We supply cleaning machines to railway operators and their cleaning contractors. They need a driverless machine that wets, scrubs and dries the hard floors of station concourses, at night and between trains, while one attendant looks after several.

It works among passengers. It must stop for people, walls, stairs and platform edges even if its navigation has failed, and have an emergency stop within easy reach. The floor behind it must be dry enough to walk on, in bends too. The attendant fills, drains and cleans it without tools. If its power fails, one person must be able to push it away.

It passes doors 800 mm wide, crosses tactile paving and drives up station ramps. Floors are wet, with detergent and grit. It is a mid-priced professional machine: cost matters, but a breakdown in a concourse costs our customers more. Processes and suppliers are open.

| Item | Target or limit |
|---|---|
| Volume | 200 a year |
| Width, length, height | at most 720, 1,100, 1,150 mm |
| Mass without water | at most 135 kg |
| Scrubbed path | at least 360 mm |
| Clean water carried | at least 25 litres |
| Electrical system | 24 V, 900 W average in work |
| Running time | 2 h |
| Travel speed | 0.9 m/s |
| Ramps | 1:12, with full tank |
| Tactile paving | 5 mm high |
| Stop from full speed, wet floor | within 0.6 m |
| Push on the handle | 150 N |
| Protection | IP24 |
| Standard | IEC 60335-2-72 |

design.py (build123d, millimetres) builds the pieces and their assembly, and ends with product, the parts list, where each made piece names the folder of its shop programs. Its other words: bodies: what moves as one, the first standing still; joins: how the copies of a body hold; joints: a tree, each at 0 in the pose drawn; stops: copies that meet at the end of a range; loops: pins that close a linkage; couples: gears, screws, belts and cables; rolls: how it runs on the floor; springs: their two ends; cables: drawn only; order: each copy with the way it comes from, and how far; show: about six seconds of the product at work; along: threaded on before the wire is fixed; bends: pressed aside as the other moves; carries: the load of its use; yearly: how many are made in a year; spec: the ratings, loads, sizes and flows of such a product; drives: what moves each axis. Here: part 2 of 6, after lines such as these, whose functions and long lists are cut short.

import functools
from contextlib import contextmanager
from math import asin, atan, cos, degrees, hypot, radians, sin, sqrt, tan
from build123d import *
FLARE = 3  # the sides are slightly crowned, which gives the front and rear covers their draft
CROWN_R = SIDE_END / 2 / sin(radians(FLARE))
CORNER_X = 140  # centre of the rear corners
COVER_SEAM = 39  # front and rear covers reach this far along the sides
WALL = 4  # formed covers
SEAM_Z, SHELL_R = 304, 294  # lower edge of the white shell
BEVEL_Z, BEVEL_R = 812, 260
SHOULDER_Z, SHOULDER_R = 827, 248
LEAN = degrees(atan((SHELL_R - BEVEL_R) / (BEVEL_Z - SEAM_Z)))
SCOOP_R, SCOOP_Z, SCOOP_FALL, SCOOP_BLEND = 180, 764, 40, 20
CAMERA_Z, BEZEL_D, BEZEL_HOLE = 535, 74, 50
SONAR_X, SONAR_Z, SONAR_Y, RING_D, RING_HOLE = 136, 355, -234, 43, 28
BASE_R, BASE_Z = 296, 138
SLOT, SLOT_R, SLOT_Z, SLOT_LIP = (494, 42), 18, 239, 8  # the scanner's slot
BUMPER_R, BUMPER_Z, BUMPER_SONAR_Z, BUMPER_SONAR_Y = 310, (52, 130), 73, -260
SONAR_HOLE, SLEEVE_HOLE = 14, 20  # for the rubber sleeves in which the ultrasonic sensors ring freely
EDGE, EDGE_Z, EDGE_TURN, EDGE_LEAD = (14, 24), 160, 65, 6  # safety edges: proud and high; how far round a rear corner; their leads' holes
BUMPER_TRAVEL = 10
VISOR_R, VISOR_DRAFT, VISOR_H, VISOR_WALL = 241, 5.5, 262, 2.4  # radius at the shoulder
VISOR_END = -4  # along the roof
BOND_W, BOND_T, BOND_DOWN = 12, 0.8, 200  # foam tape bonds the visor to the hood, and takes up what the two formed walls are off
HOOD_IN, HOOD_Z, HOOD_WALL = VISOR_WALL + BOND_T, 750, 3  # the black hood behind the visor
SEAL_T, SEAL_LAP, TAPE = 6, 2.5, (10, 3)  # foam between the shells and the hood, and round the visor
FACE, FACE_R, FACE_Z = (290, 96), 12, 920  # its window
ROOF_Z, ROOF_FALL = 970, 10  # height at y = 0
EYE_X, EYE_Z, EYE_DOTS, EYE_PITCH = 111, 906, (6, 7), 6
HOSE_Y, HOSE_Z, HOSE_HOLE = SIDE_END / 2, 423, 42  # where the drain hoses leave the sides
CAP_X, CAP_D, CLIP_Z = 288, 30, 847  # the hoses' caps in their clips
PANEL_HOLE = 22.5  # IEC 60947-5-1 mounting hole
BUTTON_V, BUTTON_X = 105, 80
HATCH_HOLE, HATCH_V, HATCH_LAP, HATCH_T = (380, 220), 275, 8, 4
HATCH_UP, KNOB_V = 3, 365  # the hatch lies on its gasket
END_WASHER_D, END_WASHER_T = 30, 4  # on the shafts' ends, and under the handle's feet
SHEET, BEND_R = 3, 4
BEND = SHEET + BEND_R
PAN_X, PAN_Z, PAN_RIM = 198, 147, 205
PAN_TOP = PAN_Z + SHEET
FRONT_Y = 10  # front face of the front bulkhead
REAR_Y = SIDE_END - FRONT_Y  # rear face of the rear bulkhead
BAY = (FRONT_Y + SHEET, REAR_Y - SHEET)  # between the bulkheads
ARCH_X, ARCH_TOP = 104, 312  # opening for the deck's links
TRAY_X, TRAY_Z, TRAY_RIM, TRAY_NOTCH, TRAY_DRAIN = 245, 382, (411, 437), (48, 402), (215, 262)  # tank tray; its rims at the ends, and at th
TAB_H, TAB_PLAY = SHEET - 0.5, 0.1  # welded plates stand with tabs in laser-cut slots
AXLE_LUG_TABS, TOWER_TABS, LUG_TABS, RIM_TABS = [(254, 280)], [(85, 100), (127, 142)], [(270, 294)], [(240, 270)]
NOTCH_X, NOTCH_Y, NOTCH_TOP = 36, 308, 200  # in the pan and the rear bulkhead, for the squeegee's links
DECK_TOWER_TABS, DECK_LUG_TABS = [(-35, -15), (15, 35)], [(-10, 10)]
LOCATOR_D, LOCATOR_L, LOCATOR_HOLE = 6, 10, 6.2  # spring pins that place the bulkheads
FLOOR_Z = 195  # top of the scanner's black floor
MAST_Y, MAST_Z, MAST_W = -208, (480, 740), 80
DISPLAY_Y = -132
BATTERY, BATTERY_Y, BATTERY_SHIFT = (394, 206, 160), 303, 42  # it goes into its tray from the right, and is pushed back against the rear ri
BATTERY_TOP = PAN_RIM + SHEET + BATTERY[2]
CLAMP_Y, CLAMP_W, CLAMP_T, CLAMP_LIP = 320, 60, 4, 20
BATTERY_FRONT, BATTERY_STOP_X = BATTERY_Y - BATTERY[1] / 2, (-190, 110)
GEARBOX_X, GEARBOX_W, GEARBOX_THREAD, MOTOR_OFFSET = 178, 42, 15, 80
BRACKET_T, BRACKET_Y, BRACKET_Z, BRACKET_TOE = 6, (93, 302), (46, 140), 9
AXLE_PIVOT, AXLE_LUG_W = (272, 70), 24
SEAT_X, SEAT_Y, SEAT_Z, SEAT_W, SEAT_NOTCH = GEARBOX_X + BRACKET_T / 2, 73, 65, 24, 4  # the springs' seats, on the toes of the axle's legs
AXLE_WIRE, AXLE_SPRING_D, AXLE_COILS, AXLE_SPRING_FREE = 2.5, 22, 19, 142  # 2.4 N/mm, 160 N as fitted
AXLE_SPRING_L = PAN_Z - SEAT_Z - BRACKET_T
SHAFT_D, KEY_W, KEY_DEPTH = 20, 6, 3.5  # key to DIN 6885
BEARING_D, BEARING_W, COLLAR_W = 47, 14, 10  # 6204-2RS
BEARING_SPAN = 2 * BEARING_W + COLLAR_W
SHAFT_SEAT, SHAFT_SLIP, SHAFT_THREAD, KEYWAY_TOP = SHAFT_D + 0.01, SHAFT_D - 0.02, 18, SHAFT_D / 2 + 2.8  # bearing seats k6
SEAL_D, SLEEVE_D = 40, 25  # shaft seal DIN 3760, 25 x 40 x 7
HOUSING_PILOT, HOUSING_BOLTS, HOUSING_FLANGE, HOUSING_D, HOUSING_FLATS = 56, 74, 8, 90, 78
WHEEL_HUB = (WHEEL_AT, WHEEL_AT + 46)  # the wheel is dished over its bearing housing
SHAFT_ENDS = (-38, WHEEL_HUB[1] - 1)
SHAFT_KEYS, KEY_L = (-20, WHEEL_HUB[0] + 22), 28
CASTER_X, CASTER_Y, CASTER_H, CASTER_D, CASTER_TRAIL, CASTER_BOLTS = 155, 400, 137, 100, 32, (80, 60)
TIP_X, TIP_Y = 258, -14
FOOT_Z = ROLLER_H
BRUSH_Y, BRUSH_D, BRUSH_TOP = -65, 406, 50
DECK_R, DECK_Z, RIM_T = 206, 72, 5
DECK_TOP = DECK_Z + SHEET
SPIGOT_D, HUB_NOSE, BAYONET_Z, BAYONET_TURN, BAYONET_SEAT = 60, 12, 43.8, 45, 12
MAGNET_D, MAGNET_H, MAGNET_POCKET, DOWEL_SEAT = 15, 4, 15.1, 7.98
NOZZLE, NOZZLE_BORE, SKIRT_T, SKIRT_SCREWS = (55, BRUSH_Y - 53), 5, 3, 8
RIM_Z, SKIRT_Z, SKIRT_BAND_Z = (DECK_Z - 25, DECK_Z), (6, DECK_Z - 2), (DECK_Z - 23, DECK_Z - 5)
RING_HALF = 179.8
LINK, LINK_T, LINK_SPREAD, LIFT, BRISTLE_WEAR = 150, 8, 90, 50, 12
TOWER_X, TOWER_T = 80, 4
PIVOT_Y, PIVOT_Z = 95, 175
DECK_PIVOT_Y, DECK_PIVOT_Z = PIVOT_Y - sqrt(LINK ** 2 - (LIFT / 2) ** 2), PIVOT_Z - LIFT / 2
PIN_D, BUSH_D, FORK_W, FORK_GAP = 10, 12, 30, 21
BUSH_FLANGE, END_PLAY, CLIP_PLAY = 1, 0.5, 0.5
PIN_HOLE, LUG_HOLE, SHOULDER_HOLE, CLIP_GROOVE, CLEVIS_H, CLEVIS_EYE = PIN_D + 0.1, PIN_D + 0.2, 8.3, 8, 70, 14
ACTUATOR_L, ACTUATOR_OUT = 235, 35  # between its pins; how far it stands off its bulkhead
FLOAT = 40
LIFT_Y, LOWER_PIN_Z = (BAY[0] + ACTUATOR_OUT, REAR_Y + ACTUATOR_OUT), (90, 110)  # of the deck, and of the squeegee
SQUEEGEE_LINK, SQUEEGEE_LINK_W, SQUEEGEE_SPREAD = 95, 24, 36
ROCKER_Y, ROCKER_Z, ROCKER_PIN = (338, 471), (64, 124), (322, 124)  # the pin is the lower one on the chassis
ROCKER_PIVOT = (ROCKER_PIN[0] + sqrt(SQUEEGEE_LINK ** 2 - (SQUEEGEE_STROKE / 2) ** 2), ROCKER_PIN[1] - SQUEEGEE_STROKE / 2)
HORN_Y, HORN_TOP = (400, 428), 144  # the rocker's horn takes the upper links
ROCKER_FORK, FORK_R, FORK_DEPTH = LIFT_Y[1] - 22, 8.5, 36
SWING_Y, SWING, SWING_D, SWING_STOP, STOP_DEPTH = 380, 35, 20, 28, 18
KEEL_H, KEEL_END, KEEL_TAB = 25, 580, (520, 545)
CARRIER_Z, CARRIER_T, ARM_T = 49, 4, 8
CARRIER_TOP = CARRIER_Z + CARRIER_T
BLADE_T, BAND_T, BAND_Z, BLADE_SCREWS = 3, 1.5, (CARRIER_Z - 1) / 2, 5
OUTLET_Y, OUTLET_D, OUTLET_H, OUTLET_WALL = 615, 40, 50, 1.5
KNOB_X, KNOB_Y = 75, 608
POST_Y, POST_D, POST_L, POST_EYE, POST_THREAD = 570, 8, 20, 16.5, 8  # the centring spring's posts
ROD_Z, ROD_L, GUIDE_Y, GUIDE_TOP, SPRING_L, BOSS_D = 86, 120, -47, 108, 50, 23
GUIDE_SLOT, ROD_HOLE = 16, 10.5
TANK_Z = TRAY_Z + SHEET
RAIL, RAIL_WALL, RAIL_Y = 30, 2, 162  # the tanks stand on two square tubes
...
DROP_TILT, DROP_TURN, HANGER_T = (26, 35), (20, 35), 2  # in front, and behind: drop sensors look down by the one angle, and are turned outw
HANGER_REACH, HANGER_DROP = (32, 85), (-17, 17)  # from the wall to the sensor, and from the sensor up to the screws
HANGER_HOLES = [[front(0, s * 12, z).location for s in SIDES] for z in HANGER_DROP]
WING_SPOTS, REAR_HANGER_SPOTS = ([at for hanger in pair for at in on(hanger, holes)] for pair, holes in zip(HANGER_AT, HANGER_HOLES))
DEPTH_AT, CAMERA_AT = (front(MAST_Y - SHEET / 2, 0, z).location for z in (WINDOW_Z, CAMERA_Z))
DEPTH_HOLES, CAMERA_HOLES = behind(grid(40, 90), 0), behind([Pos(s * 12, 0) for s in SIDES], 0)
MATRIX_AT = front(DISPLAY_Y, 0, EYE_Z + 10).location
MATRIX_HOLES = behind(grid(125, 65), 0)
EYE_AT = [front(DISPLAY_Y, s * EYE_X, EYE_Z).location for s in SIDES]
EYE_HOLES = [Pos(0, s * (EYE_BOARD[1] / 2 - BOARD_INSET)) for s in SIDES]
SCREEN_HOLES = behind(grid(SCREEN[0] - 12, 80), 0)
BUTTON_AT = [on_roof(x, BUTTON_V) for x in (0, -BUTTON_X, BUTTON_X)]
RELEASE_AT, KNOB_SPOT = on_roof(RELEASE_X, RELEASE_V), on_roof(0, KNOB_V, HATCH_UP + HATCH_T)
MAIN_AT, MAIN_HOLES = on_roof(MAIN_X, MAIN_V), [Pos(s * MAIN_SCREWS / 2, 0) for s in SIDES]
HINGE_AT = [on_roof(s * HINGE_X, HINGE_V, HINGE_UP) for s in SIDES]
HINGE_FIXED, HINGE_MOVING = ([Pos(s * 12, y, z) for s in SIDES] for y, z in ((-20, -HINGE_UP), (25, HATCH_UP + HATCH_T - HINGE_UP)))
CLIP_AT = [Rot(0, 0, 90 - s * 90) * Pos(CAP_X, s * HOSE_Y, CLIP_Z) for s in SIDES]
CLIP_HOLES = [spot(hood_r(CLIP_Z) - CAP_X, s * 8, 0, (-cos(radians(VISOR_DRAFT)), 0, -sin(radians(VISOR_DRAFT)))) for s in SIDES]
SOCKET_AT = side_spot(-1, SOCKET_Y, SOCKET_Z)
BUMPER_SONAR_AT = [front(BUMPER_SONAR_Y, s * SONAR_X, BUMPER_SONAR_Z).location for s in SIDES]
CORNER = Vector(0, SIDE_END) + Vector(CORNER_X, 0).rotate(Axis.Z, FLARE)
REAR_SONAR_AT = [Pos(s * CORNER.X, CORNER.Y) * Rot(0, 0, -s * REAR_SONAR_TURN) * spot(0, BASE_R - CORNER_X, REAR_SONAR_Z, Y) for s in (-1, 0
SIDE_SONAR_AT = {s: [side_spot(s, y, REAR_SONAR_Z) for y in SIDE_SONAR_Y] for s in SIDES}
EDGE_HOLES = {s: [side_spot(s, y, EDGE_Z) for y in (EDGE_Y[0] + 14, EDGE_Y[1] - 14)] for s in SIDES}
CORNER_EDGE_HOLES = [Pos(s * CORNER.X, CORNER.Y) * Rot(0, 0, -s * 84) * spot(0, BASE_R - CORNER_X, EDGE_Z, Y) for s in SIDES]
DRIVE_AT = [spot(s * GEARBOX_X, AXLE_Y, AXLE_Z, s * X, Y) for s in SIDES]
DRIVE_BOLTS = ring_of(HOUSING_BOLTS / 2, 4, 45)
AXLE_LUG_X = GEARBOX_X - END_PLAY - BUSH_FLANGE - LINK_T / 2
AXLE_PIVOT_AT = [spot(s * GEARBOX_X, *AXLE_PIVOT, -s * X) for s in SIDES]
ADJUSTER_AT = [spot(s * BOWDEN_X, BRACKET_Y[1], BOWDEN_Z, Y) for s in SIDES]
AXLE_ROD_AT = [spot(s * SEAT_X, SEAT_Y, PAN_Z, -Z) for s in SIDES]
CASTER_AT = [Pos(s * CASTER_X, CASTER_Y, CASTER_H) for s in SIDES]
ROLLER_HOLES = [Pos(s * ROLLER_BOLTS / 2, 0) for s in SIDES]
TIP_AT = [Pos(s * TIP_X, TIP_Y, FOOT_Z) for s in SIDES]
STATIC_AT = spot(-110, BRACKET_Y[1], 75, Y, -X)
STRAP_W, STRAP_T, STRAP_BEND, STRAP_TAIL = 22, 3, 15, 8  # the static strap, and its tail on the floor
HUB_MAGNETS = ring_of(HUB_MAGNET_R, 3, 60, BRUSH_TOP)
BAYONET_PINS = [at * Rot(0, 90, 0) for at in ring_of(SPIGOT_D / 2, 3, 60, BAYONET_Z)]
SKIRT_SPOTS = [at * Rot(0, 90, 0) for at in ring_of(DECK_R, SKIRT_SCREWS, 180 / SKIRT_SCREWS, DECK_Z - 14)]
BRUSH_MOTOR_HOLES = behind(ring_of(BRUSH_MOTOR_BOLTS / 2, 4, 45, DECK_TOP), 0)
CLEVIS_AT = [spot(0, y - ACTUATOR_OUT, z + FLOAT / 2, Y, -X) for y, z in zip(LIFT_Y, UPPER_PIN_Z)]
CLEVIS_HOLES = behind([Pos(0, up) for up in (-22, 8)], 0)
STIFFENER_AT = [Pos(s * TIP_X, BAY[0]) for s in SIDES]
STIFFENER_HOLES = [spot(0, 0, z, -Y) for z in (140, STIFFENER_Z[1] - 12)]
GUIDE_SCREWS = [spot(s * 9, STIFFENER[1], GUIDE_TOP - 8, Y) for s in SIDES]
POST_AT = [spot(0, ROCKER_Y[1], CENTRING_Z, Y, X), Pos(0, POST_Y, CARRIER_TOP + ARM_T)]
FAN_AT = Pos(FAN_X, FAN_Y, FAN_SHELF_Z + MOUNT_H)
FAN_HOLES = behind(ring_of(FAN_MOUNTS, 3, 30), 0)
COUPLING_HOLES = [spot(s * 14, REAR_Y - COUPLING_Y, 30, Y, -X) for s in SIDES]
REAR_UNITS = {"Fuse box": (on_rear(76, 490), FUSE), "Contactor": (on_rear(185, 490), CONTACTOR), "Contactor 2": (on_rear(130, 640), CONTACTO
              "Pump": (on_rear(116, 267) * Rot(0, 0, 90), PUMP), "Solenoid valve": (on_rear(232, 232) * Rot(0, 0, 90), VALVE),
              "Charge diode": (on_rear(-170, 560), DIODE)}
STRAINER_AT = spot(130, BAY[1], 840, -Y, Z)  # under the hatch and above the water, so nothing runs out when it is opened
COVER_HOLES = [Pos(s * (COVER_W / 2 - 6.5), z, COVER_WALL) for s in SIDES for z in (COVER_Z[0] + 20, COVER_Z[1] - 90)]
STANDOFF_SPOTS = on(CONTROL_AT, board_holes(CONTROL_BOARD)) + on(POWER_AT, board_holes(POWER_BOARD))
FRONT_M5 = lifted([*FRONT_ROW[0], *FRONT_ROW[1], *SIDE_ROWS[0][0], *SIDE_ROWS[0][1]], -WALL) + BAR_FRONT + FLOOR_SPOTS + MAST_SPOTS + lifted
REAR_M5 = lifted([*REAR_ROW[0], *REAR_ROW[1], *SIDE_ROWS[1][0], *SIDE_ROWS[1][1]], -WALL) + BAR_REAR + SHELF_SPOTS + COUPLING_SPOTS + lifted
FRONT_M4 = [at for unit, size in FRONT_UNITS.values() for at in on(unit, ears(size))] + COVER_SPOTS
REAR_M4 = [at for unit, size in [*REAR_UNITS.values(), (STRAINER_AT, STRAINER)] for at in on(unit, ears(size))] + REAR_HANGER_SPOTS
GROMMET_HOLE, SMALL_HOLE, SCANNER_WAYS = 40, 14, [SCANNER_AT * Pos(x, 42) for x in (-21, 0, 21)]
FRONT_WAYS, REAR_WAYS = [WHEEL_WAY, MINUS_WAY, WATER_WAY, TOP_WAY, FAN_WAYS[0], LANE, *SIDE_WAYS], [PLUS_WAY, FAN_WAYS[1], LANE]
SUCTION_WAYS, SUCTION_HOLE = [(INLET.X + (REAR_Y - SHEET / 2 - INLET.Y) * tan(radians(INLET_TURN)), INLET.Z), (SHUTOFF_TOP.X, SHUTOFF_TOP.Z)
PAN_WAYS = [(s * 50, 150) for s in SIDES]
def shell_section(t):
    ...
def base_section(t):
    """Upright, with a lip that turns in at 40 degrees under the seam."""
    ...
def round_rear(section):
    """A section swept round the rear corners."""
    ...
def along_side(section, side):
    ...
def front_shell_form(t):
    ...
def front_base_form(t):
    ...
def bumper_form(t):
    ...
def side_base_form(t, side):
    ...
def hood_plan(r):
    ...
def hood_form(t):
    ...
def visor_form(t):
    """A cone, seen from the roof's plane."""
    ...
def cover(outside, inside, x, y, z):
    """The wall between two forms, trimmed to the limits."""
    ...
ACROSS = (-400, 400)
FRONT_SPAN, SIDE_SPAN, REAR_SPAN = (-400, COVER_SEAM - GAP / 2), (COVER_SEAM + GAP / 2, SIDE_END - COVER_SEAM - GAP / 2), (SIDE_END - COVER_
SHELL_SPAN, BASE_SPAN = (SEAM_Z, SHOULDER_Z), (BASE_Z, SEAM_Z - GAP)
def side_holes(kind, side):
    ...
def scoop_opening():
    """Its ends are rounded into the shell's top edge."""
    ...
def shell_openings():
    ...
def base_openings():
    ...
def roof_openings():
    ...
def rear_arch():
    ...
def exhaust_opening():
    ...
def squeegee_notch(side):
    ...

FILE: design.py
def make_front_shell():
    with BuildPart() as part:
        add(cover(front_shell_form(0), front_shell_form(WALL), ACROSS, FRONT_SPAN, SHELL_SPAN))
        for _, opening in shell_openings():
            extrude(front(-100) * opening, 300, -Y, mode=CUT)
        drill(FRONT_ROW[1], CLEAR[5], WALL + 1)
    return part.part


def make_side_shell():
    with BuildPart() as part:
        add(cover(along_side(shell_section(0), 1), along_side(shell_section(WALL), 1), (0, 400), SIDE_SPAN, SHELL_SPAN))
        drill([spot(SHELL_R, HOSE_Y, HOSE_Z, X)], HOSE_HOLE, 20, 10)
        drill(side_holes(1, 1), CLEAR[5], WALL + 1)
    return part.part


def make_rear_shell():
    with BuildPart() as part:
        add(cover(round_rear(shell_section(0)), round_rear(shell_section(WALL)), ACROSS, REAR_SPAN, SHELL_SPAN))
        drill(REAR_ROW[1], CLEAR[5], WALL + 1)
    return part.part


def make_front_base():
    with BuildPart() as part:
        add(cover(front_base_form(0), front_base_form(WALL), ACROSS, FRONT_SPAN, BASE_SPAN))
        for _, opening in base_openings():
            extrude(front(0) * opening, 400, -Y, mode=CUT)
        drill(FRONT_ROW[0], CLEAR[5], WALL + 1)
    return part.part


def side_base(side):
    with BuildPart() as part:
        add(cover(side_base_form(0, side), side_base_form(WALL, side), (0, side * 400), SIDE_SPAN, (BUMPER_Z[0], BASE_SPAN[1])))
        extrude(squeegee_notch(side), 60, both=True, mode=CUT)
        drill(side_holes(0, side), CLEAR[5], WALL + 1)
        drill(SIDE_SONAR_AT[side], SLEEVE_HOLE, WALL + 1)
        drill(EDGE_HOLES[side], EDGE_LEAD, WALL + 1)
        if side < 0:
            drill([SOCKET_AT], PANEL_HOLE, WALL + 1)
    return part.part


def make_right_base():
    return side_base(-1)


def make_left_base():
    return side_base(1)


def make_rear_base():
    with BuildPart() as part:
        add(cover(round_rear(base_section(0)), round_rear(base_section(WALL)), ACROSS, REAR_SPAN, BASE_SPAN))
        extrude(front(700) * rear_arch(), 250, mode=CUT)
        extrude(front(700) * exhaust_opening(), 250, mode=CUT)
        drill(REAR_ROW[0], CLEAR[5], WALL + 1)
        drill(CORNER_EDGE_HOLES, EDGE_LEAD, WALL + 1)
        drill(REAR_SONAR_AT, SLEEVE_HOLE, WALL + 2)
    return part.part


def make_bumper():
    with BuildPart() as part:
        add(cover(bumper_form(0), bumper_form(WALL), ACROSS, (-400, FRONT_SPAN[1] - BUMPER_TRAVEL), BUMPER_Z))
        drill(BUMPER_SONAR_AT, SONAR_HOLE, WALL + 1)
    return part.part


def hood_holes():
    """(spots, diameter) of the holes that are drilled in the hood."""
    return [(ROOF_FRONT + ROOF_REAR, CLEAR[5]), (behind(on(ROOF.location, SCREEN_HOLES), 0), CLEAR[3]),
            ([at for hinge in HINGE_AT for at in on(hinge, HINGE_FIXED)] + on(MAIN_AT, MAIN_HOLES), CLEAR[4]),
            (behind([at for clip in CLIP_AT for at in on(clip, CLIP_HOLES)], 0), CLEAR[4])]


def make_visor():
    with BuildPart() as part:
        add(cover(visor_form(0), visor_form(VISOR_WALL), ACROSS, (-400, VISOR_END), (-VISOR_H, -2)))
    return part.part


def make_hood():
    with BuildPart() as part:
        add(cover(hood_form(0), hood_form(HOOD_WALL), ACROSS, (-400, 700), (HOOD_Z, 1100)))
        extrude(front(-100, 0, FACE_Z) * oblong(*FACE, FACE_R), 200, mode=CUT)
        for _, opening in roof_openings():
            extrude(ROOF * opening, HOOD_WALL + 1, -ROOF.z_dir, mode=CUT)
        for spots, diameter in hood_holes():
            drill(spots, diameter)
    return part.part


def make_hatch():
    with BuildPart() as part:
        extrude(ROOF.offset(HATCH_UP) * Pos(0, HATCH_V) * oblong(*HATCH_HOLE, 20, HATCH_LAP), HATCH_T)
        drill([KNOB_SPOT] + [at for hinge in HINGE_AT for at in on(hinge, HINGE_MOVING)], CLEAR[4], HATCH_T + 1)
    return part.part


GASKET_T = 4


def make_hatch_gasket():
    """Soft foam round the opening; it is also the kerb that turns away what runs down the roof."""
    with BuildPart() as part:
        with BuildSketch():
            add(oblong(*HATCH_HOLE, 20, HATCH_LAP - 1))
            add(oblong(*HATCH_HOLE, 20), mode=CUT)
        extrude(amount=GASKET_T)
    return part.part


SHELL_LIP_R = SHOULDER_R - WALL * hypot(1, (BEVEL_R - SHOULDER_R) / (SHOULDER_Z - BEVEL_Z))  # inside the shells' top edge
VISOR_BACK = (VISOR_END - (ROOF_Z - SHOULDER_Z) * sin(radians(ROOF_FALL))) / cos(radians(ROOF_FALL))  # y of the visor's end there


def make_hood_seal():
    """A horseshoe of foam on the hood, which the top edges of the side and rear shells squeeze."""
    r, hood = SHELL_LIP_R + SEAL_LAP, hood_r(SHOULDER_Z)
    with BuildPart() as part:
        with BuildSketch(Plane.XY.offset(SHOULDER_Z - SEAL_T)):
            with BuildLine():
                nose = CenterArc((0, 0), r, -90, 90 - FLARE)
                corner = CenterArc(CORNER, r - CORNER_X, FLARE, 90 - FLARE)
                RadiusArc(nose @ 1, corner @ 0, -(CROWN_R + r))
                Polyline(corner @ 1, (0, CORNER.Y + r - CORNER_X), nose @ 0)
            make_face()
            mirror(about=Plane.YZ)
            add(hood_plan(hood), mode=CUT)
            add(outline(*both_sides((r + 1, VISOR_BACK), (r + 1, -r - 1))), mode=CUT)
        extrude(amount=SEAL_T)
    return part.part


def make_bonding_tape():
    """Inside the visor, along its top and down both ends: it also keeps water from the face."""
    top, end = -8, VISOR_END - 2
    with BuildPart() as part:
        add(cover(visor_form(VISOR_WALL), visor_form(HOOD_IN), ACROSS, (-400, end), (-BOND_DOWN, top)))
        add(block(ACROSS, (-400, end - BOND_W), (-VISOR_H, top - BOND_W)), mode=CUT)
    return part.part


def make_visor_tape():
    """Foam tape on the visor, just under the front shell's top edge and its scoop."""
    width, t = TAPE
    with BuildPart() as part:
        add(ROOF.from_local_coords(cover(visor_form(-t), visor_form(0), ACROSS, (-400, VISOR_END), (-VISOR_H, 0))))
        with BuildSketch(front(0)):
            add(outline(*both_sides((BEVEL_R, SHOULDER_Z), (BEVEL_R, SHOULDER_Z - width))))
            with Locations((0, SCOOP_Z + SCOOP_R)):
                Circle(SCOOP_R + width)
            add(scoop_opening(), mode=CUT)
            add(outline(*both_sides((BEVEL_R, SHOULDER_Z), (BEVEL_R, HOOD_Z))), mode=KEEP)
        extrude(amount=BEVEL_R, mode=KEEP)
    return part.part


def blind_thread(d, length):
    """A tapped hole up from z = 0, with the core drill's run-out and point."""
    core, depth = round(d - PITCH[d], 1), length + 3 * PITCH[d]
    return turned((0, 0), (d, 0), (d, length), (core, length), (core, depth), (0, depth + 0.3 * core))


def make_camera_bezel():
    """A shallow black dish round the lens; its spigot sits in the shell's hole."""
    with BuildPart() as part:
        add(turned((BEZEL_D - 5, 0), (BEZEL_D, 1), (BEZEL_D, 2), (BEZEL_D - 3, 3.5), (BEZEL_D - 10, 3.5), (32, -1), (32, -4), (BEZEL_HOLE - 3, -4), (BEZEL_HOLE - 1.6, -3), (BEZEL_HOLE - 1.6, 0)))
    return part.part


def make_sonar_ring():
    with BuildPart() as part:
        add(turned((RING_D, 0), (RING_D, 2), (RING_D - 2, 3), (SLEEVE_HOLE + 1, 3), (SLEEVE_HOLE, 2.5), (SLEEVE_HOLE, -12), (RING_HOLE - 1.4, -12), (RING_HOLE - 0.4, -11), (RING_HOLE - 0.4, 0)))
    return part.part


def make_hose_clip():
    """A springy fork on the hood's side, open outward."""
    with BuildPart() as part:
        with BuildSketch(Plane.XY.offset(-9)):
            Circle(CAP_D / 2 + 2.5)
            add(outline((-54, -14), (-24, -14, 6), (-14, -8), (-14, 8), (-24, 14, 6), (-54, 14)))
            Circle(CAP_D / 2 + 0.1, mode=CUT)
            add(outline((0, 1 - CAP_D / 2), (7, 0.7 - CAP_D / 2), (20, -CAP_D / 2 - 4), (20, CAP_D / 2 + 4), (7, CAP_D / 2 - 0.7), (0, CAP_D / 2 - 1)), mode=CUT)
        extrude(amount=18)
        split(bisect_by=Plane(CLIP_HOLES[0]), keep=Keep.BOTTOM)
        drill(CLIP_HOLES, PILOT, 12)
    return part.part


# ================================================================ Chassis
def make_floor_pan():
    x, (y0, y1) = PAN_X - BEND, (BAY[0] + BEND, BAY[1] - BEND)
    rim = PAN_RIM - PAN_Z - BEND
    with BuildPart() as part:
        notch = [(NOTCH_X, y1), (NOTCH_X, NOTCH_Y + 56), (ROCKER_GRIP / 2 + TAB_PLAY, NOTCH_Y + 40), (ROCKER_GRIP / 2 + TAB_PLAY, NOTCH_Y - TAB_PLAY)]
        extrude(Plane.XY.offset(PAN_Z) * outline(*both_sides((ARCH_X, 72, 8), (ARCH_X, y0), (x, y0), (x, y1), *notch)), SHEET, Z)
        for s in SIDES:
            add(flange((s * (NOTCH_X + 2), y1, PAN_Z), (s * (x - 2), y1, PAN_Z), Y, Z, rim))
            add(flange((s * x, y0 + 2, PAN_Z), (s * x, y1 - 2, PAN_Z), s * X, Z, rim))
            add(flange((s * (ARCH_X + 2), y0, PAN_Z), (s * (x - 2), y0, PAN_Z), -Y, Z, rim))
            add(tabs(s * (PAN_X - SHEET / 2), SHEET, RIM_TABS, (PAN_RIM, PAN_RIM + TAB_H)))
            for middle, t, spans in ((AXLE_LUG_X, LINK_T, AXLE_LUG_TABS), (TOWER_X + TOWER_T / 2, TOWER_T, TOWER_TABS), ((ROCKER_GRIP - TOWER_T) / 2, TOWER_T, LUG_TABS)):
                add(tabs(s * middle, t, spans, (PAN_Z, PAN_TOP), TAB_PLAY), mode=CUT)
        drill(lifted([at for caster in CASTER_AT for at in on(caster, PAD_PINS)], PAN_TOP - CASTER_H), LOCATOR_D)
        drill(lifted(PAN_LOCATORS[0] + PAN_LOCATORS[1], -SHEET), LOCATOR_D)
        drill(PAN_NUTS, WELD_HOLE[6])
        drill(AXLE_ROD_AT, SHOULDER_HOLE)
        drill([Pos(x, y, PAN_TOP) for x, y in PAN_WAYS], GROMMET_HOLE)
        drill([spot(s * PAN_X, PIVOT_Y, PIVOT_Z, s * X) for s in SIDES], 18)  # for the key on the lower pivots
    return part.part


def make_axle_bracket():
    """A U that swings under the pan; each leg carries one wheel drive. It twists enough for one tyre to ride on tactile paving."""
    x, y, toe = GEARBOX_X + BRACKET_T / 2, BRACKET_Y[1] - BRACKET_T / 2, BRACKET_Y[0] - BRACKET_TOE
    with BuildPart() as part:
        extrude(Plane.XY.offset(BRACKET_Z[0]) * strip([(-x, toe), (-x, y), (x, y), (x, toe)], BRACKET_T, BRACKET_T), BRACKET_Z[1] - BRACKET_Z[0], Z)
        add(block(ACROSS, (toe, BRACKET_Y[0]), (SEAT_Z, PAN_Z)), mode=CUT)
        add(block(ACROSS, (toe, BRACKET_Y[0] + SEAT_NOTCH), (SEAT_Z, SEAT_Z + BRACKET_T + 2 * TAB_PLAY)), mode=CUT)
        drill(ADJUSTER_AT, 8, BRACKET_T + 1)
        drill(lifted(DRIVE_AT, BRACKET_T), HOUSING_PILOT + 0.3, BRACKET_T + 1)
        drill(lifted([at for drive in DRIVE_AT for at in on(drive, DRIVE_BOLTS)], BRACKET_T), CLEAR[8], BRACKET_T + 1)
        drill(AXLE_PIVOT_AT, BUSH_D, BRACKET_T + 1)
        drill([STATIC_AT], 5, BRACKET_T + 1)
    return part.part


def make_spring_seat():
    """Lies on the toe of a leg, with its tail in the notch; the origin is under the spring."""
    with BuildPart() as part:
        with BuildSketch():
            Circle(SEAT_W / 2)
            Rectangle(SEAT_W, BRACKET_Y[0] + SEAT_NOTCH - SEAT_Y, align=(Align.CENTER, Align.MIN))
            SlotOverall(ROD_HOLE + 2.5, ROD_HOLE, rotation=90, mode=CUT)
        extrude(amount=BRACKET_T)
    return part.part


def make_axle_spring():
    bore = AXLE_SPRING_D - 2 * AXLE_WIRE
    with BuildPart() as part:
        add(turned((AXLE_SPRING_D, 0), (AXLE_SPRING_D, AXLE_SPRING_L), (bore, AXLE_SPRING_L), (bore, 0)))
    return part.part


def make_axle_lug():
    """Hangs under the pan, inside a leg of the axle; the pivot screws into it."""
    (y, z), half = AXLE_PIVOT, AXLE_LUG_W / 2
    with BuildPart() as part:
        with BuildSketch(beside(0)):
            add(outline((y - half, z - half, 10), (y + half, z - half, 10), (y + half, PAN_Z), (y - half - 10, PAN_Z), (y - half, PAN_Z - 22, 20)))
            with Locations(AXLE_PIVOT):
                Circle(8 / 2, mode=CUT)
        extrude(amount=LINK_T / 2, both=True)
        add(tabs(0, LINK_T, AXLE_LUG_TABS, (PAN_Z, PAN_Z + TAB_H)))
    return part.part


def make_caster_pad():
    with BuildPart() as part:
        extrude(oblong(CASTER_BOLTS[0] + 32, CASTER_BOLTS[1] + 32, 10), PAN_Z - CASTER_H)
        drill(grid(*CASTER_BOLTS, PAN_Z - CASTER_H), 8, 11)
        drill(lifted(PAD_PINS, PAN_Z - CASTER_H), LOCATOR_D, 11)  # pins hold it to the pan while it is welded
    return part.part


def make_link_tower():
    """Carries the fixed ends of two links."""
    top, back = PIVOT_Z + LINK_SPREAD + 18, PIVOT_Y + 55
    with BuildPart() as part:
        with BuildSketch(beside(0)):
            add(outline((PIVOT_Y - 18, PAN_TOP), (back, PAN_TOP), (back, PAN_TOP + 50, 10), (PIVOT_Y + 18, top, 14), (PIVOT_Y - 18, top, 14)))
            with Locations((PIVOT_Y, PIVOT_Z), (PIVOT_Y, PIVOT_Z + LINK_SPREAD)):
                Circle(SHOULDER_HOLE / 2, mode=CUT)
        extrude(amount=TOWER_T / 2, both=True)
        add(tabs(0, TOWER_T, TOWER_TABS, (PAN_TOP - TAB_H, PAN_TOP)))
    return part.part


def make_rocker_lug():
    """Stands on the pan, reaches down along the side of its notch, and carries the fixed ends of two squeegee links."""
    (y, z), toe = ROCKER_PIN, LUG_TABS[0][0] - 8
    low, top = z - 12, z + SQUEEGEE_SPREAD + 14
    with BuildPart() as part:
        with BuildSketch(beside(0)):
            add(outline((toe, PAN_TOP), (NOTCH_Y, PAN_TOP), (NOTCH_Y, low, 10), (y + 12, low, 10), (y + 24, PAN_Z - 6), (y + 24, top, 12), (NOTCH_Y - 16, top, 20), (toe, PAN_TOP + 8)))
            with Locations((y, z), (y, z + SQUEEGEE_SPREAD)):
                Circle(LUG_HOLE / 2, mode=CUT)
        extrude(amount=TOWER_T / 2, both=True)
        add(tabs(0, TOWER_T, LUG_TABS, (PAN_TOP - TAB_H, PAN_TOP)))
    return part.part


# The bulkheads' side flanges follow the crown at the covers' seam.
FLANGE_SLOPE = (crown(COVER_SEAM + ROW) - crown(COVER_SEAM - ROW)) / (2 * ROW)
FLANGE_ANGLE = 90 - degrees(atan(FLANGE_SLOPE))

FLANGE_IN = WALL + BEND * tan(radians(FLANGE_ANGLE / 2)) + (COVER_SEAM - ROW - FRONT_Y) * FLANGE_SLOPE - crown(COVER_SEAM - ROW) + 0.02
BASE_EDGE = BASE_R - FLANGE_IN


def shell_edge(z):
    """Where a bulkhead's leaning flange starts to bend."""
    return shell_r(z) - FLANGE_IN / cos(radians(LEAN))


def bulkhead(y, inward, lower, upper, tabs):
    """An upright plate whose outer face lies at y, with flanges for the covers and tabs for the hood."""
    shoulder = HOOD_Z - 12
    fold = 90 - inward * ROOF_FALL
    top = ROOF_Z - (y + inward * SHEET) * tan(radians(ROOF_FALL)) - HOOD_WALL / cos(radians(ROOF_FALL)) - BEND * tan(radians(fold / 2))
    edge = [(BASE_EDGE, 288), (BASE_EDGE - 9, 294), (BASE_EDGE - 9, 312), (shell_edge(320), 320), (shell_edge(shoulder), shoulder),
            (hood_r(HOOD_Z) - 7, shoulder, 4), (hood_r(top) - 7, top, 12)]
    reach = COVER_SEAM + 2 * ROW - FRONT_Y - BEND
    with BuildPart() as part:
        extrude(front(y) * outline(*both_sides(*lower, *edge, *[(c[0], top + c[1], *c[2:]) for c in upper])), SHEET, inward * Y)
        for s in SIDES:
            add(flange((s * BASE_EDGE, y, 152), (s * BASE_EDGE, y, 284), s * X, inward * Y, reach, FLANGE_ANGLE))
            out = Vector(s * cos(radians(LEAN)), 0, sin(radians(LEAN)))
            add(flange((s * shell_edge(324), y, 324), (s * shell_edge(shoulder - 4), y, shoulder - 4), out, inward * Y, reach, FLANGE_ANGLE))
            add(flange((s * tabs[0], y + inward * SHEET, top), (s * tabs[1], y + inward * SHEET, top), Z, -inward * Y, 30, fold))
    return part.part


def make_front_bulkhead():
    leg, foot = (TIP_X - 27, BASE_EDGE), FOOT_Z + BEND
    lower = [(ARCH_X, ARCH_TOP, 15), (ARCH_X, PAN_TOP), (leg[0], PAN_TOP, 8), (leg[0], foot), (leg[1], foot)]
    with BuildPart() as part:
        add(bulkhead(FRONT_Y, 1, lower, [(112, 0), (112, -60, 10)], (125, 185)))
        for s in SIDES:
            add(flange((s * (leg[0] + 2), BAY[0], foot), (s * (leg[1] - 2), BAY[0], foot), -Z, -Y, 36))
        drill(FRONT_M5, CLINCH_HOLE[5])
        drill(FRONT_M4, CLINCH_HOLE[4])
        drill(STANDOFF_SPOTS, CLINCH_HOLE[3])
        drill(PAN_FRONT + lifted(on(CLEVIS_AT[0], CLEVIS_HOLES), SHEET), CLEAR[6])
        drill(lifted([at for tip in TIP_AT for at in on(tip, ROLLER_HOLES)], SHEET), CLEAR[5])
        drill([on_front(-TIP_X, ROD_Z)], ROD_HOLE)
        extrude(front(FRONT_Y, TIP_X, ROD_Z) * slot(GUIDE_SLOT, ROD_HOLE), -SHEET, mode=CUT)
        drill(PAN_LOCATORS[0], LOCATOR_HOLE)
        drill(TRAY_FRONT, CLEAR[5])
        drill([on_front(at.position.X, at.position.Z) for bar in STIFFENER_AT for at in on(bar, STIFFENER_HOLES + GUIDE_SCREWS)], CLEAR[5])
        drill([on_front(*way) for way in FRONT_WAYS], GROMMET_HOLE)
    return part.part


def make_rear_bulkhead():
    with BuildPart() as part:
        add(bulkhead(REAR_Y, -1, [(NOTCH_X, NOTCH_TOP, 4), (NOTCH_X, PAN_TOP), (BASE_EDGE, PAN_TOP, 1)], [], (110, 190)))
        drill(REAR_M5, CLINCH_HOLE[5])
        drill(REAR_M4, CLINCH_HOLE[4])
        drill(PAN_REAR + lifted(on(CLEVIS_AT[1], CLEVIS_HOLES), SHEET), CLEAR[6])
        drill(lifted(HANDLE_SPOTS, -HOOD_WALL), CLINCH_HOLE[6])
        drill([on_rear(*way) for way in REAR_WAYS], GROMMET_HOLE)
        drill([on_rear(*way) for way in SUCTION_WAYS], SUCTION_HOLE)
        drill([STRAINER_AT, REAR_UNITS["Solenoid valve"][0]], 18)
        drill(PAN_LOCATORS[1], LOCATOR_HOLE)
        drill(TRAY_REAR, CLEAR[5])
    return part.part


def make_tank_tray():
    """Catches what is spilt over the tanks, and leads it to one drain beside the battery."""
    x, (y0, y1), (end, side), knee = TRAY_X - BEND, (BAY[0] + BEND, BAY[1] - BEND), TRAY_RIM, TRAY_Z + BEND
    with BuildPart() as part:
        add(block((-x, x), (y0, y1), (TRAY_Z, TANK_Z)))
        for s, y in zip(SIDES, (y0, y1)):
            add(flange((2 - x, y, TRAY_Z), (x - 2, y, TRAY_Z), s * Y, Z, end - knee))
            add(flange((s * x, y0 + 2, TRAY_Z), (s * x, y1 - 2, TRAY_Z), s * X, Z, side - knee))
            # The rims meet in the corners, which are welded tight with their bend reliefs; the beads are left out
            add(block((-x - BEND_R + 0.5, x + BEND_R - 0.5), (y + s * BEND_R, y + s * BEND), (knee + 2, end)))
            add(block((s * (x + BEND_R), s * TRAY_X), (y0 - BEND_R + 0.5, y1 + BEND_R - 0.5), (knee + 2, side)))
        width, sill = TRAY_NOTCH
        extrude(beside(0) * Pos(HOSE_Y, side) * oblong(width, 2 * (side - sill), 14), TRAY_X, both=True, mode=CUT)
        drill(lifted(TRAY_FRONT + TRAY_REAR, -SHEET), CLINCH_HOLE[5])
        drill([Pos(*TRAY_DRAIN, TANK_Z)], OUTLET_HOLE)
    return part.part


RAIL_L = 2 * (TRAY_X - BEND - 8)


def make_tank_rail():
    with BuildPart() as part:
        with BuildSketch(beside(0)):
            Rectangle(RAIL, RAIL)
            Rectangle(RAIL - 2 * RAIL_WALL, RAIL - 2 * RAIL_WALL, mode=CUT)
        extrude(amount=RAIL_L / 2, both=True)
    return part.part


def make_tank_bar():
    """Holds both tanks down through two foam pads, and ties the bulkheads together."""
    y0, y1, z = BAY[0] + SHEET / 2, BAY[1] - SHEET / 2, BAR_Z + SHEET / 2
    with BuildPart() as part:
        extrude(beside(0) * strip([(y0, z + 30), (y0, z), (y1, z), (y1, z + 30)]), 34, both=True)
        drill(lifted(BAR_FRONT + BAR_REAR, SHEET), CLEAR[5])
        drill(BRACKET_SPOTS, CLINCH_HOLE[5])
    return part.part


def make_button_bracket():
    """Stands 1 under the roof, and takes a blow on the stop button."""
    under, foot = -HOOD_WALL - 1, BAR_Z + 1.5 * SHEET
    knee, tip = (on_roof(0, BUTTON_V + v, under - SHEET / 2).position for v in (-34, 28))
    with BuildPart() as part:
        extrude(beside(0) * strip([(BRACKET_SPOTS[0].position.Y - 10, foot), (knee.Y, foot), (knee.Y, knee.Z), (tip.Y, tip.Z)]), 34, both=True)
        drill(lifted(BRACKET_SPOTS, SHEET), CLEAR[5])
        drill(lifted(BUTTON_AT[:1], under), 34)
    return part.part


def make_battery_tray():
    """A channel across the pan's rims, in which the battery slides."""
    y0, y1, z = BATTERY_FRONT - BATTERY_SHIFT - 1 - SHEET / 2, BATTERY_FRONT + BATTERY[1] + 0.5 + SHEET / 2, PAN_RIM + SHEET / 2
    with BuildPart() as part:
        extrude(beside(0) * strip([(y0, z + 24), (y0, z), (y1, z), (y1, z + 24)]), PAN_X - SHEET / 2, both=True)
        add([notch for s in SIDES for notch in tabs(s * (PAN_X - SHEET / 2), SHEET, RIM_TABS, (PAN_RIM, PAN_RIM + SHEET), TAB_PLAY)], mode=CUT)
        drill(BATTERY_STOP_SPOTS, CLINCH_HOLE[5])
    return part.part


def make_battery_stop():
    """Keeps the battery at the back of its tray."""
    y, z = BATTERY_FRONT - 0.5 - SHEET / 2, PAN_RIM + 1.5 * SHEET
    with BuildPart() as part:
        extrude(beside(BATTERY_STOP_X[0]) * strip([(y - 33, z), (y, z), (y, z + 26)]), BATTERY_STOP_X[1] - BATTERY_STOP_X[0], X)
        drill(lifted(BATTERY_STOP_SPOTS, SHEET), CLEAR[5])
    return part.part


def make_battery_clamp():
    """Stops one end of the battery; the slots let its lip be set down on the top."""
    x, z = PAN_X + CLAMP_T / 2, BATTERY_TOP + CLAMP_T / 2
    with BuildPart() as part:
        extrude(front(0) * strip([(x, CLAMP_HOLES[0].position.Z - 16), (x, z), (PAN_X - CLAMP_LIP, z)], CLAMP_T), CLAMP_W / 2, both=True)
        with BuildSketch(*[Plane(at) for at in CLAMP_HOLES]):
            SlotCenterToCenter(5, CLEAR[6])
        extrude(amount=CLAMP_T, mode=CUT)
    return part.part


def make_static_strap():
    """Longer than its screw is high: the floor bends it back, and its tail trails there."""
    x, knee = STRAP_W / 2, STRAP_BEND + STRAP_T - STATIC_AT.position.Z
    with BuildPart() as part:
        with BuildSketch():
            add(outline(*both_sides((x, knee), (x, 13, 6))))
            Circle(CLEAR[5] / 2, mode=CUT)
        extrude(amount=STRAP_T)
        add(flange((-x, knee, 0), (x, knee, 0), -Y, Z, STRAP_TAIL, t=STRAP_T, r=STRAP_BEND))
    return part.part


def make_scanner_floor():
    """The black floor of the scanner's slot; the brush motor stands in its opening."""
    r, top = BASE_R - WALL - 3, FLOOR_Z
    with BuildPart() as part:
        with BuildSketch(Plane.XY.offset(top)):
            Circle(r)
            add(outline(*both_sides((ARCH_X + 4, BRUSH_Y - 63, 12), (ARCH_X + 4, -12), (196, -12), (196, FRONT_Y - BEND), (r - 8, FRONT_Y - BEND), (r - 8, -50), (r + 5, -50), (r + 5, r + 5))), mode=CUT)
        extrude(amount=-SHEET)
        for s in SIDES:
            add(flange((s * 198, FRONT_Y - BEND, top), (s * (r - 10), FRONT_Y - BEND, top), Y, -Z, 22))
        drill(lifted(FLOOR_SPOTS, SHEET), CLEAR[5])
        drill(lifted(on(SCANNER_AT, SCANNER_HOLES), SHEET) + lifted(on(DROP_AT, DROP_HOLES), SHEET), CLEAR[3])
        drill(SLOT_WALL_SPOTS, CLINCH_HOLE[4])
        drill(SCANNER_WAYS, SMALL_HOLE)
    return part.part


def make_slot_wall():
    """The blue wall behind the scanner."""
    half, t, r, z = SLOT_WALL_X, SLOT_WALL_T, 2, (FLOOR_Z + 4, SLOT_Z + 42)
    with BuildPart() as part:
        add(block((-half, half), (SLOT_WALL_Y, SLOT_WALL_Y + t), z))
        add(flange((4 - half, SLOT_WALL_Y, z[0]), (half - 4, SLOT_WALL_Y, z[0]), -Z, Y, 26, 90, t, r))
        for s in SIDES:
            add(flange((s * half, SLOT_WALL_Y, z[0] + 2), (s * half, SLOT_WALL_Y, z[1]), s * X, Y, 152, WING, t, r))
        drill(lifted(SLOT_WALL_SPOTS, t), CLEAR[4])
        drill(WING_SPOTS, CLINCH_HOLE[4])
    return part.part


def sensor_bracket(end):
    """A floor sensor hangs under it, turned to the right or to the left; the origin is on the wall, level with the sensor's top."""
    t, eye, screws_at = HANGER_T, Pos(0, -HANGER_REACH[end]), HANGER_DROP[end]
    with BuildPart() as part:
        extrude(beside(0) * strip([(-t / 2, screws_at + (7 if screws_at > 0 else -7)), (-t / 2, t / 2), (-HANGER_REACH[end] - 18, t / 2)], t, 2), 21, both=True)
        drill(lifted(HANGER_HOLES[end], t), CLEAR[4])
        drill([eye * Rot(0, 0, s * DROP_TURN[end]) * at for s in SIDES for at in lifted(DROP_HOLES, t)], CLEAR[3])
        drill(lifted([eye], t), 10)  # for the sensor's lead
    return part.part


def make_sensor_bracket():
    return sensor_bracket(0)


def make_rear_sensor_bracket():
    return sensor_bracket(1)


def make_sensor_mast():
    (low, top), y = MAST_Z, FRONT_Y - SHEET / 2
    with BuildPart() as part:
        extrude(beside(0) * strip([(y, low - 30), (y, low), (MAST_Y, low), (MAST_Y, top), (y, top), (y, top + 30)]), MAST_W / 2, both=True)
        drill(lifted(MAST_SPOTS, SHEET), CLEAR[5])
        drill(lifted(on(DEPTH_AT, DEPTH_HOLES), SHEET), CLEAR[4])
        drill(lifted(on(CAMERA_AT, CAMERA_HOLES), SHEET), CLEAR[3])
        drill(DISPLAY_SPOTS, CLINCH_HOLE[5])
        drill([DEPTH_AT], 18)
        drill([CAMERA_AT], 12)
    return part.part


def make_display_plate():
    foot = MAST_Z[1] + SHEET / 2
    with BuildPart() as part:
        extrude(front(DISPLAY_Y) * outline(*both_sides((MAST_W / 2, foot + BEND), (MAST_W / 2, EYE_Z - 70, 20), (EYE_X + 34, EYE_Z - 45, 10), (EYE_X + 34, EYE_Z + 62, 10))), SHEET, Y)
        add(flange((-MAST_W / 2, DISPLAY_Y, foot + BEND), (MAST_W / 2, DISPLAY_Y, foot + BEND), -Z, Y, 27))
        drill(lifted(DISPLAY_SPOTS, SHEET), CLEAR[5])
        drill(lifted(on(MATRIX_AT, MATRIX_HOLES), SHEET), CLEAR[3])
        drill([at for eye in EYE_AT for at in on(eye, EYE_HOLES)], CLINCH_HOLE[3])
        drill([MATRIX_AT, *EYE_AT], 22)
    return part.part


def make_fan_shelf():
    y, z = REAR_Y + SHEET / 2, FAN_SHELF_Z - SHEET / 2
    with BuildPart() as part:
        extrude(beside(FAN_X) * strip([(y, z - 34), (y, z), (FAN_Y + 66, z)]), 74, both=True)
        drill(lifted(SHELF_SPOTS, SHEET), CLEAR[5])
        drill(lifted(on(FAN_AT, FAN_HOLES), MOUNT_H + SHEET), CLEAR[5])
        drill(lifted([FAN_AT], -MOUNT_H), 100)
    return part.part


def make_coupling_bracket():
    """Takes the pull of the squeegee's hose into the rear bulkhead."""
    y, z = REAR_Y - COUPLING_Y + SHEET / 2, SHEET / 2
    with BuildPart() as part:
        extrude(beside(0) * strip([(y, z + 38), (y, z), (28, z)]), COUPLING_W / 2, both=True)
        drill(lifted(COUPLING_HOLES, SHEET), CLEAR[5])
        drill([Pos(0, 0, SHEET)], OUTLET_D + 0.3)
    return part.part


def board_cover_form(t):
    """On the bulkhead's face, about the boards' middle line; it runs on past the cover's open lower end."""
    width, (low, top) = COVER_W - 2 * COVER_FLANGE, (COVER_Z[0] - 30, COVER_Z[1] - COVER_FLANGE)
    foot = Plane((0, (low + top) / 2, COVER_WALL - t))
    with BuildPart() as form:
        add(drafted(foot.offset(COVER_DEPTH - COVER_WALL), functools.partial(oblong, width - 8, top - low - 8, 14), COVER_WALL - COVER_DEPTH, COVER_DRAFT, -shift(t, COVER_DRAFT)))
        fillet(form.edges().group_by(Axis.Z)[-1], 8 - t)
        extrude(foot * oblong(COVER_W + 12, top - low + 2 * COVER_FLANGE + 12, 4), t - COVER_WALL - 1)
        fillet(creases(form.part, lambda p: abs(p.Z - foot.origin.Z) < 0.01 and abs(p.X) < width / 2 + 1 and low - 1 < p.Y < top + 1), 1 + t)
    return form.part


def make_board_cover():
    """Keeps drips and splashes off both boards; air and cables come in from below."""
    with BuildPart() as part:
        add(cover(board_cover_form(0), board_cover_form(COVER_WALL), (-COVER_W / 2, COVER_W / 2), COVER_Z, (0, COVER_DEPTH)))
        drill(COVER_HOLES, CLEAR[4])
    return part.part


def clevis_slot():
    return beside(0) * Pos(0, ACTUATOR_OUT) * slot(FLOAT + LUG_HOLE, LUG_HOLE)


def make_actuator_clevis():
    """A lifted deck or squeegee hangs at the lower end of the slot."""
    with BuildPart() as part:
        add(block((-FORK_W / 2, FORK_W / 2), (-CLEVIS_H / 2, CLEVIS_H / 2), (0, ACTUATOR_OUT + CLEVIS_EYE)))
        add(block((-FORK_GAP / 2, FORK_GAP / 2), (-CLEVIS_H, CLEVIS_H), (ACTUATOR_OUT - CLEVIS_EYE, 2 * ACTUATOR_OUT)), mode=CUT)
        extrude(clevis_slot(), FORK_W, both=True, mode=CUT)
        add([Pos(at.position) * blind_thread(6, 12) for at in CLEVIS_HOLES], mode=CUT)
    return part.part


def clevis_pin(grip):
    """Its head bears at z = 0; the groove takes a DIN 6799 clip of 8."""
    d, groove = PIN_D - 0.04, -grip - CLIP_PLAY
    with BuildPart() as part:
        add(turned((0, 3), (15, 3), (16, 2.5), (16, 0), (d, 0), (d, groove), (CLIP_GROOVE, groove), (CLIP_GROOVE, groove - 1.3), (d, groove - 1.3), (d, groove - 3.5), (d - 2, groove - 4.5), (0, groove - 4.5)))
    return part.part


def make_actuator_pin():
    return clevis_pin(FORK_W)


ROCKER_GRIP = FORK_W + 2 * (2 * (BUSH_FLANGE + END_PLAY) + LINK_T + TOWER_T)


def make_rocker_pin():
    return clevis_pin(ROCKER_GRIP)


# ================================================================ Wheel drive: z runs outward from the gearbox's face
HOUSING_END = WHEEL_HUB[0] - 4


def make_bearing_housing():
    """The flats on its flange leave room for the axle to rise under the pan."""
    d, flange_top, bore, shoulder = HOUSING_D, BRACKET_T + HOUSING_FLANGE, BEARING_D - 0.01, BEARING_SPAN + 0.1
    with BuildPart() as part:
        add(turned((bore + 1, 0.2), (HOUSING_PILOT - 1, 0.2), (HOUSING_PILOT, 0.7), (HOUSING_PILOT, BRACKET_T), (d - 1, BRACKET_T), (d, BRACKET_T + 0.5), (d, flange_top - 0.5), (d - 1, flange_top),
                   (58, flange_top), (58, HOUSING_END - 1), (56, HOUSING_END), (SEAL_D + 1, HOUSING_END), (SEAL_D, HOUSING_END - 0.5), (SEAL_D, shoulder), (bore, shoulder), (bore, 0.7)))
        add([block((-d, d), (s * HOUSING_FLATS / 2, s * d), (0, flange_top)) for s in SIDES], mode=CUT)
        drill(lifted(DRIVE_BOLTS, flange_top), CLEAR[8], HOUSING_FLANGE + 1)
    return part.part


def key_plane(z):
    """The floor of a keyway in a 20 mm shaft along z."""
    return Plane((SHAFT_D / 2 - KEY_DEPTH, 0, z), x_dir=Y, z_dir=X)


def make_wheel_shaft():
    (z0, z1), seat, slip = SHAFT_ENDS, SHAFT_SEAT, SHAFT_SLIP
    with BuildPart() as part:
        add(turned((0, z0), (slip - 2, z0), (slip, z0 + 1), (slip, -1), (seat, -1), (seat, BEARING_W), (26, BEARING_W), (26, BEARING_W + COLLAR_W), (seat, BEARING_W + COLLAR_W),
                   (seat, BEARING_SPAN), (slip, BEARING_SPAN), (slip, z1 - 1), (slip - 2, z1), (0, z1)))
        for z in SHAFT_KEYS:
            extrude(key_plane(z) * slot(KEY_L, KEY_W, 90), KEY_W, mode=CUT)
        add(spot(0, 0, z1, -Z) * blind_thread(8, SHAFT_THREAD), mode=CUT)
    return part.part


def make_seal_sleeve():
    """Spaces the wheel from its bearing; the seal's lip runs on it."""
    length = WHEEL_HUB[0] - BEARING_SPAN
    with BuildPart() as part:
        add(turned((SHAFT_D + 0.1, 0), (SLEEVE_D - 1, 0), (SLEEVE_D, 1), (SLEEVE_D, length - 0.5), (SLEEVE_D - 1, length), (SHAFT_D + 0.1, length)))
    return part.part


def make_end_washer():
    with BuildPart() as part:
        with BuildSketch():
            Circle(END_WASHER_D / 2)
            Circle(CLEAR[8] / 2, mode=CUT)
        extrude(amount=END_WASHER_T)
    return part.part


# ================================================================ Brush deck: its origin is on the brush's axis
def make_deck_plate():
    with BuildPart() as part:
        with BuildSketch(Plane.XY.offset(DECK_Z)):
            Circle(DECK_R)
            Circle(30.2, mode=CUT)  # centres the gearmotor
            with Locations((NOZZLE[0], NOZZLE[1] - BRUSH_Y)):
                Circle(4.1, mode=CUT)
        extrude(amount=SHEET)
        drill(lifted(BRUSH_MOTOR_HOLES, SHEET), CLEAR[8])
        for middle, y, spans in ((TOWER_X + TOWER_T / 2, DECK_PIVOT_Y, DECK_TOWER_TABS), ((FORK_W - TOWER_T) / 2, LIFT_Y[0], DECK_LUG_TABS)):
            add([Pos(0, y - BRUSH_Y) * hole for s in SIDES for hole in tabs(s * middle, TOWER_T, spans, (DECK_Z, DECK_TOP), TAB_PLAY)], mode=CUT)
    return part.part


def curved_strip(centre_y, radius, t, half_angle, z):
    """A rolled strip from the radius outward, symmetric about +y."""
    with BuildPart() as part:
        start = Plane((0, centre_y, 0), x_dir=Y.rotate(Axis.Z, -half_angle), z_dir=X.rotate(Axis.Z, -half_angle))
        revolve(start * outline((radius, z[0]), (radius + t, z[0]), (radius + t, z[1]), (radius, z[1])), Axis((0, centre_y, 0), Z), 2 * half_angle)
    return part.part


def deck_ring(out, t, z, hole):
    """One layer of the deck's rim, from out to out + t beyond the plate's edge; its ends meet at the rear."""
    with BuildPart() as part:
        add(curved_strip(0, DECK_R + out, t, RING_HALF, z).rotate(Axis.Z, 180))
        drill(lifted(SKIRT_SPOTS, out + t), hole, t + 1)
    return part.part


def make_deck_rim():
    return deck_ring(-RIM_T, RIM_T, RIM_Z, 5)


def make_deck_skirt():
    return deck_ring(0, SKIRT_T, SKIRT_Z, CLEAR[5])


def make_skirt_band():
    return deck_ring(SKIRT_T, BAND_T, SKIRT_BAND_Z, CLEAR[5])


def make_deck_tower():
    top = DECK_PIVOT_Z + LINK_SPREAD + 16
    with BuildPart() as part:
        with BuildSketch(beside(0)):
            add(outline(*both_sides((45, DECK_TOP), (45, DECK_TOP + 10, 8), (17, DECK_PIVOT_Z, 30), (17, top, 14))))
            with Locations((0, DECK_PIVOT_Z), (0, DECK_PIVOT_Z + LINK_SPREAD)):
                Circle(SHOULDER_HOLE / 2, mode=CUT)
        extrude(amount=TOWER_T / 2, both=True)
        add(tabs(0, TOWER_T, DECK_TOWER_TABS, (DECK_TOP - TAB_H, DECK_TOP)))
    return part.part


def make_deck_lug():
    with BuildPart() as part:
        with BuildSketch(beside(0)):
            add(outline(*both_sides((18, DECK_TOP), (15, LOWER_PIN_Z[0] + 15, 12))))
            with Locations((0, LOWER_PIN_Z[0])):
                Circle(LUG_HOLE / 2, mode=CUT)
        extrude(amount=TOWER_T / 2, both=True)
        add(tabs(0, TOWER_T, DECK_LUG_TABS, (DECK_TOP - TAB_H, DECK_TOP)))
    return part.part


def make_nozzle():
    with BuildPart() as part:
        add(turned((NOZZLE_BORE, -8), (7, -8), (8, -7.5), (8, 0), (14, 0), (14, 3), (8.5, 3), (8.5, 21), (7, 24), (NOZZLE_BORE, 24)))
    return part.part


def link_bar(length, width):
    with BuildPart() as part:
        with BuildSketch():
            with Locations((length / 2, 0)):
                SlotCenterToCenter(length, width)
            with Locations((0, 0), (length, 0)):
                Circle(BUSH_D / 2, mode=CUT)
        extrude(amount=LINK_T / 2, both=True)
    return part.part


def make_link():
    return link_bar(LINK, 26)


HUB_Z = (BRUSH_TOP - 12, BRUSH_TOP + 14)


def keyed_bore(z0, z1, d=SHAFT_D):
    """A 20 mm bore with its DIN 6885 keyway toward +x."""
    return rod(d, z0, z1) + block((0, KEYWAY_TOP), (-KEY_W / 2, KEY_W / 2), (z0, z1))


def dowel_seat(depth):
    """A reamed blind hole up from z = 0, with the drill's point."""
    return turned((0, 0), (DOWEL_SEAT, 0), (DOWEL_SEAT, depth), (7.8, depth), (0, depth + 2.3))


def make_brush_hub():
    """A bayonet. Set down on the brush, the cone centres it and three pins turn in under its plate, where three magnets keep it.
    When the motor is braked with the deck up, the brush runs on out of the bayonet and drops."""
    (low, top), recess = HUB_Z, END_WASHER_D + 1
    with BuildPart() as part:
        add(turned((0, low), (recess, low), (recess, low - HUB_NOSE), (SPIGOT_D - 2 * HUB_NOSE, low - HUB_NOSE), (SPIGOT_D, low), (SPIGOT_D, BRUSH_TOP),
                   (99, BRUSH_TOP), (100, BRUSH_TOP + 0.5), (100, top - 0.5), (99, top), (0, top)))
        add(keyed_bore(low - 1, top + 1), mode=CUT)
        add([at * dowel_seat(BAYONET_SEAT + 1) for at in behind(BAYONET_PINS, 0)], mode=CUT)
        drill(behind(HUB_MAGNETS, 0), MAGNET_POCKET, MAGNET_H, 0)
    return part.part


# ================================================================ Squeegee
def make_squeegee_link():
    return link_bar(SQUEEGEE_LINK, SQUEEGEE_LINK_W)


ROCKER_THREADS = [spot(FORK_W / 2, ROCKER_PIVOT[0], ROCKER_PIVOT[1] + up, X) for up in (0, SQUEEGEE_SPREAD)]

def make_rocker():
    """Hangs level on its links and is lifted at the rear; the squeegee swings on the upright bore."""
    with BuildPart() as part:
        add(block((-FORK_W / 2, FORK_W / 2), ROCKER_Y, ROCKER_Z))
        add(block((-FORK_GAP / 2, FORK_GAP / 2), (ROCKER_FORK, ROCKER_Y[1] + 1), (ROCKER_Z[1] - FORK_DEPTH, PAN_Z)), mode=CUT)
        fillet(part.edges().filter_by(Axis.Z).filter_by(lambda e: abs(e.center().Y - ROCKER_FORK) < 0.1), FORK_R)
        add(block((-FORK_W / 2, FORK_W / 2), HORN_Y, (ROCKER_Z[1], HORN_TOP)))
        drill(ROCKER_THREADS, 8, FORK_W + 1)
        drill([spot(FORK_W / 2, LIFT_Y[1], LOWER_PIN_Z[1], X)], PIN_HOLE, FORK_W + 1)
        drill([Pos(0, SWING_Y, ROCKER_Z[1])], SWING_D + 2, 70)
        add(Pos(0, SWING_Y - SWING_STOP, ROCKER_Z[0]) * dowel_seat(STOP_DEPTH), mode=CUT)
        add(behind(POST_AT[:1], 0)[0] * blind_thread(6, POST_THREAD + 2), mode=CUT)
    return part.part


def make_squeegee_arm():
    """The arc slot in its nose limits the swing; the carrier slides out of the open slots once its knobs are slack."""
    with BuildPart() as part:
        with BuildSketch(Plane.XY.offset(CARRIER_TOP)):
            with Locations((0, SWING_Y)):
                Circle(40)
            add(outline(*both_sides((12, SWING_Y), (12, 545, 30), (KNOB_X + 17, KNOB_Y - 24, 16), (KNOB_X + 17, KNOB_Y + 14, 4), (KNOB_X - 19, KNOB_Y + 14, 4), (KNOB_X - 19, KNOB_Y - 6, 10), (18, 580, 20))))
            with Locations((0, SWING_Y)):
                Circle(SWING_D / 2 + TAB_PLAY, mode=CUT)
            stop = Edge.make_circle(SWING_STOP, Plane((0, SWING_Y, 0)), -90 - SWING + 0.4, -90 + SWING - 0.4)
            SlotArc(stop, 8.5, mode=CUT)
            with Locations(*[(s * KNOB_X, KNOB_Y + 10) for s in SIDES]):
                SlotCenterToCenter(20, CLEAR[8], rotation=90, mode=CUT)
        extrude(amount=ARM_T)
        drill(POST_AT[1:], 6, ARM_T + 1)
        add(tabs(0, ARM_T, [KEEL_TAB], (CARRIER_TOP, CARRIER_TOP + ARM_T), TAB_PLAY), mode=CUT)
    return part.part


def make_arm_keel():
    """Makes a T of the arm, so that a foot on the squeegee doesn't bend it."""
    y, low = SWING_Y + SWING_D / 2, CARRIER_TOP - KEEL_H
    with BuildPart() as part:
        extrude(beside(0) * outline((y, CARRIER_TOP), (y, low), (y + 70, low, 60), (KEEL_END, CARRIER_TOP - 10, 4), (KEEL_END, CARRIER_TOP)), ARM_T / 2, both=True)
        add(tabs(0, ARM_T, [KEEL_TAB], (CARRIER_TOP, CARRIER_TOP + ARM_T - 1)))
    return part.part
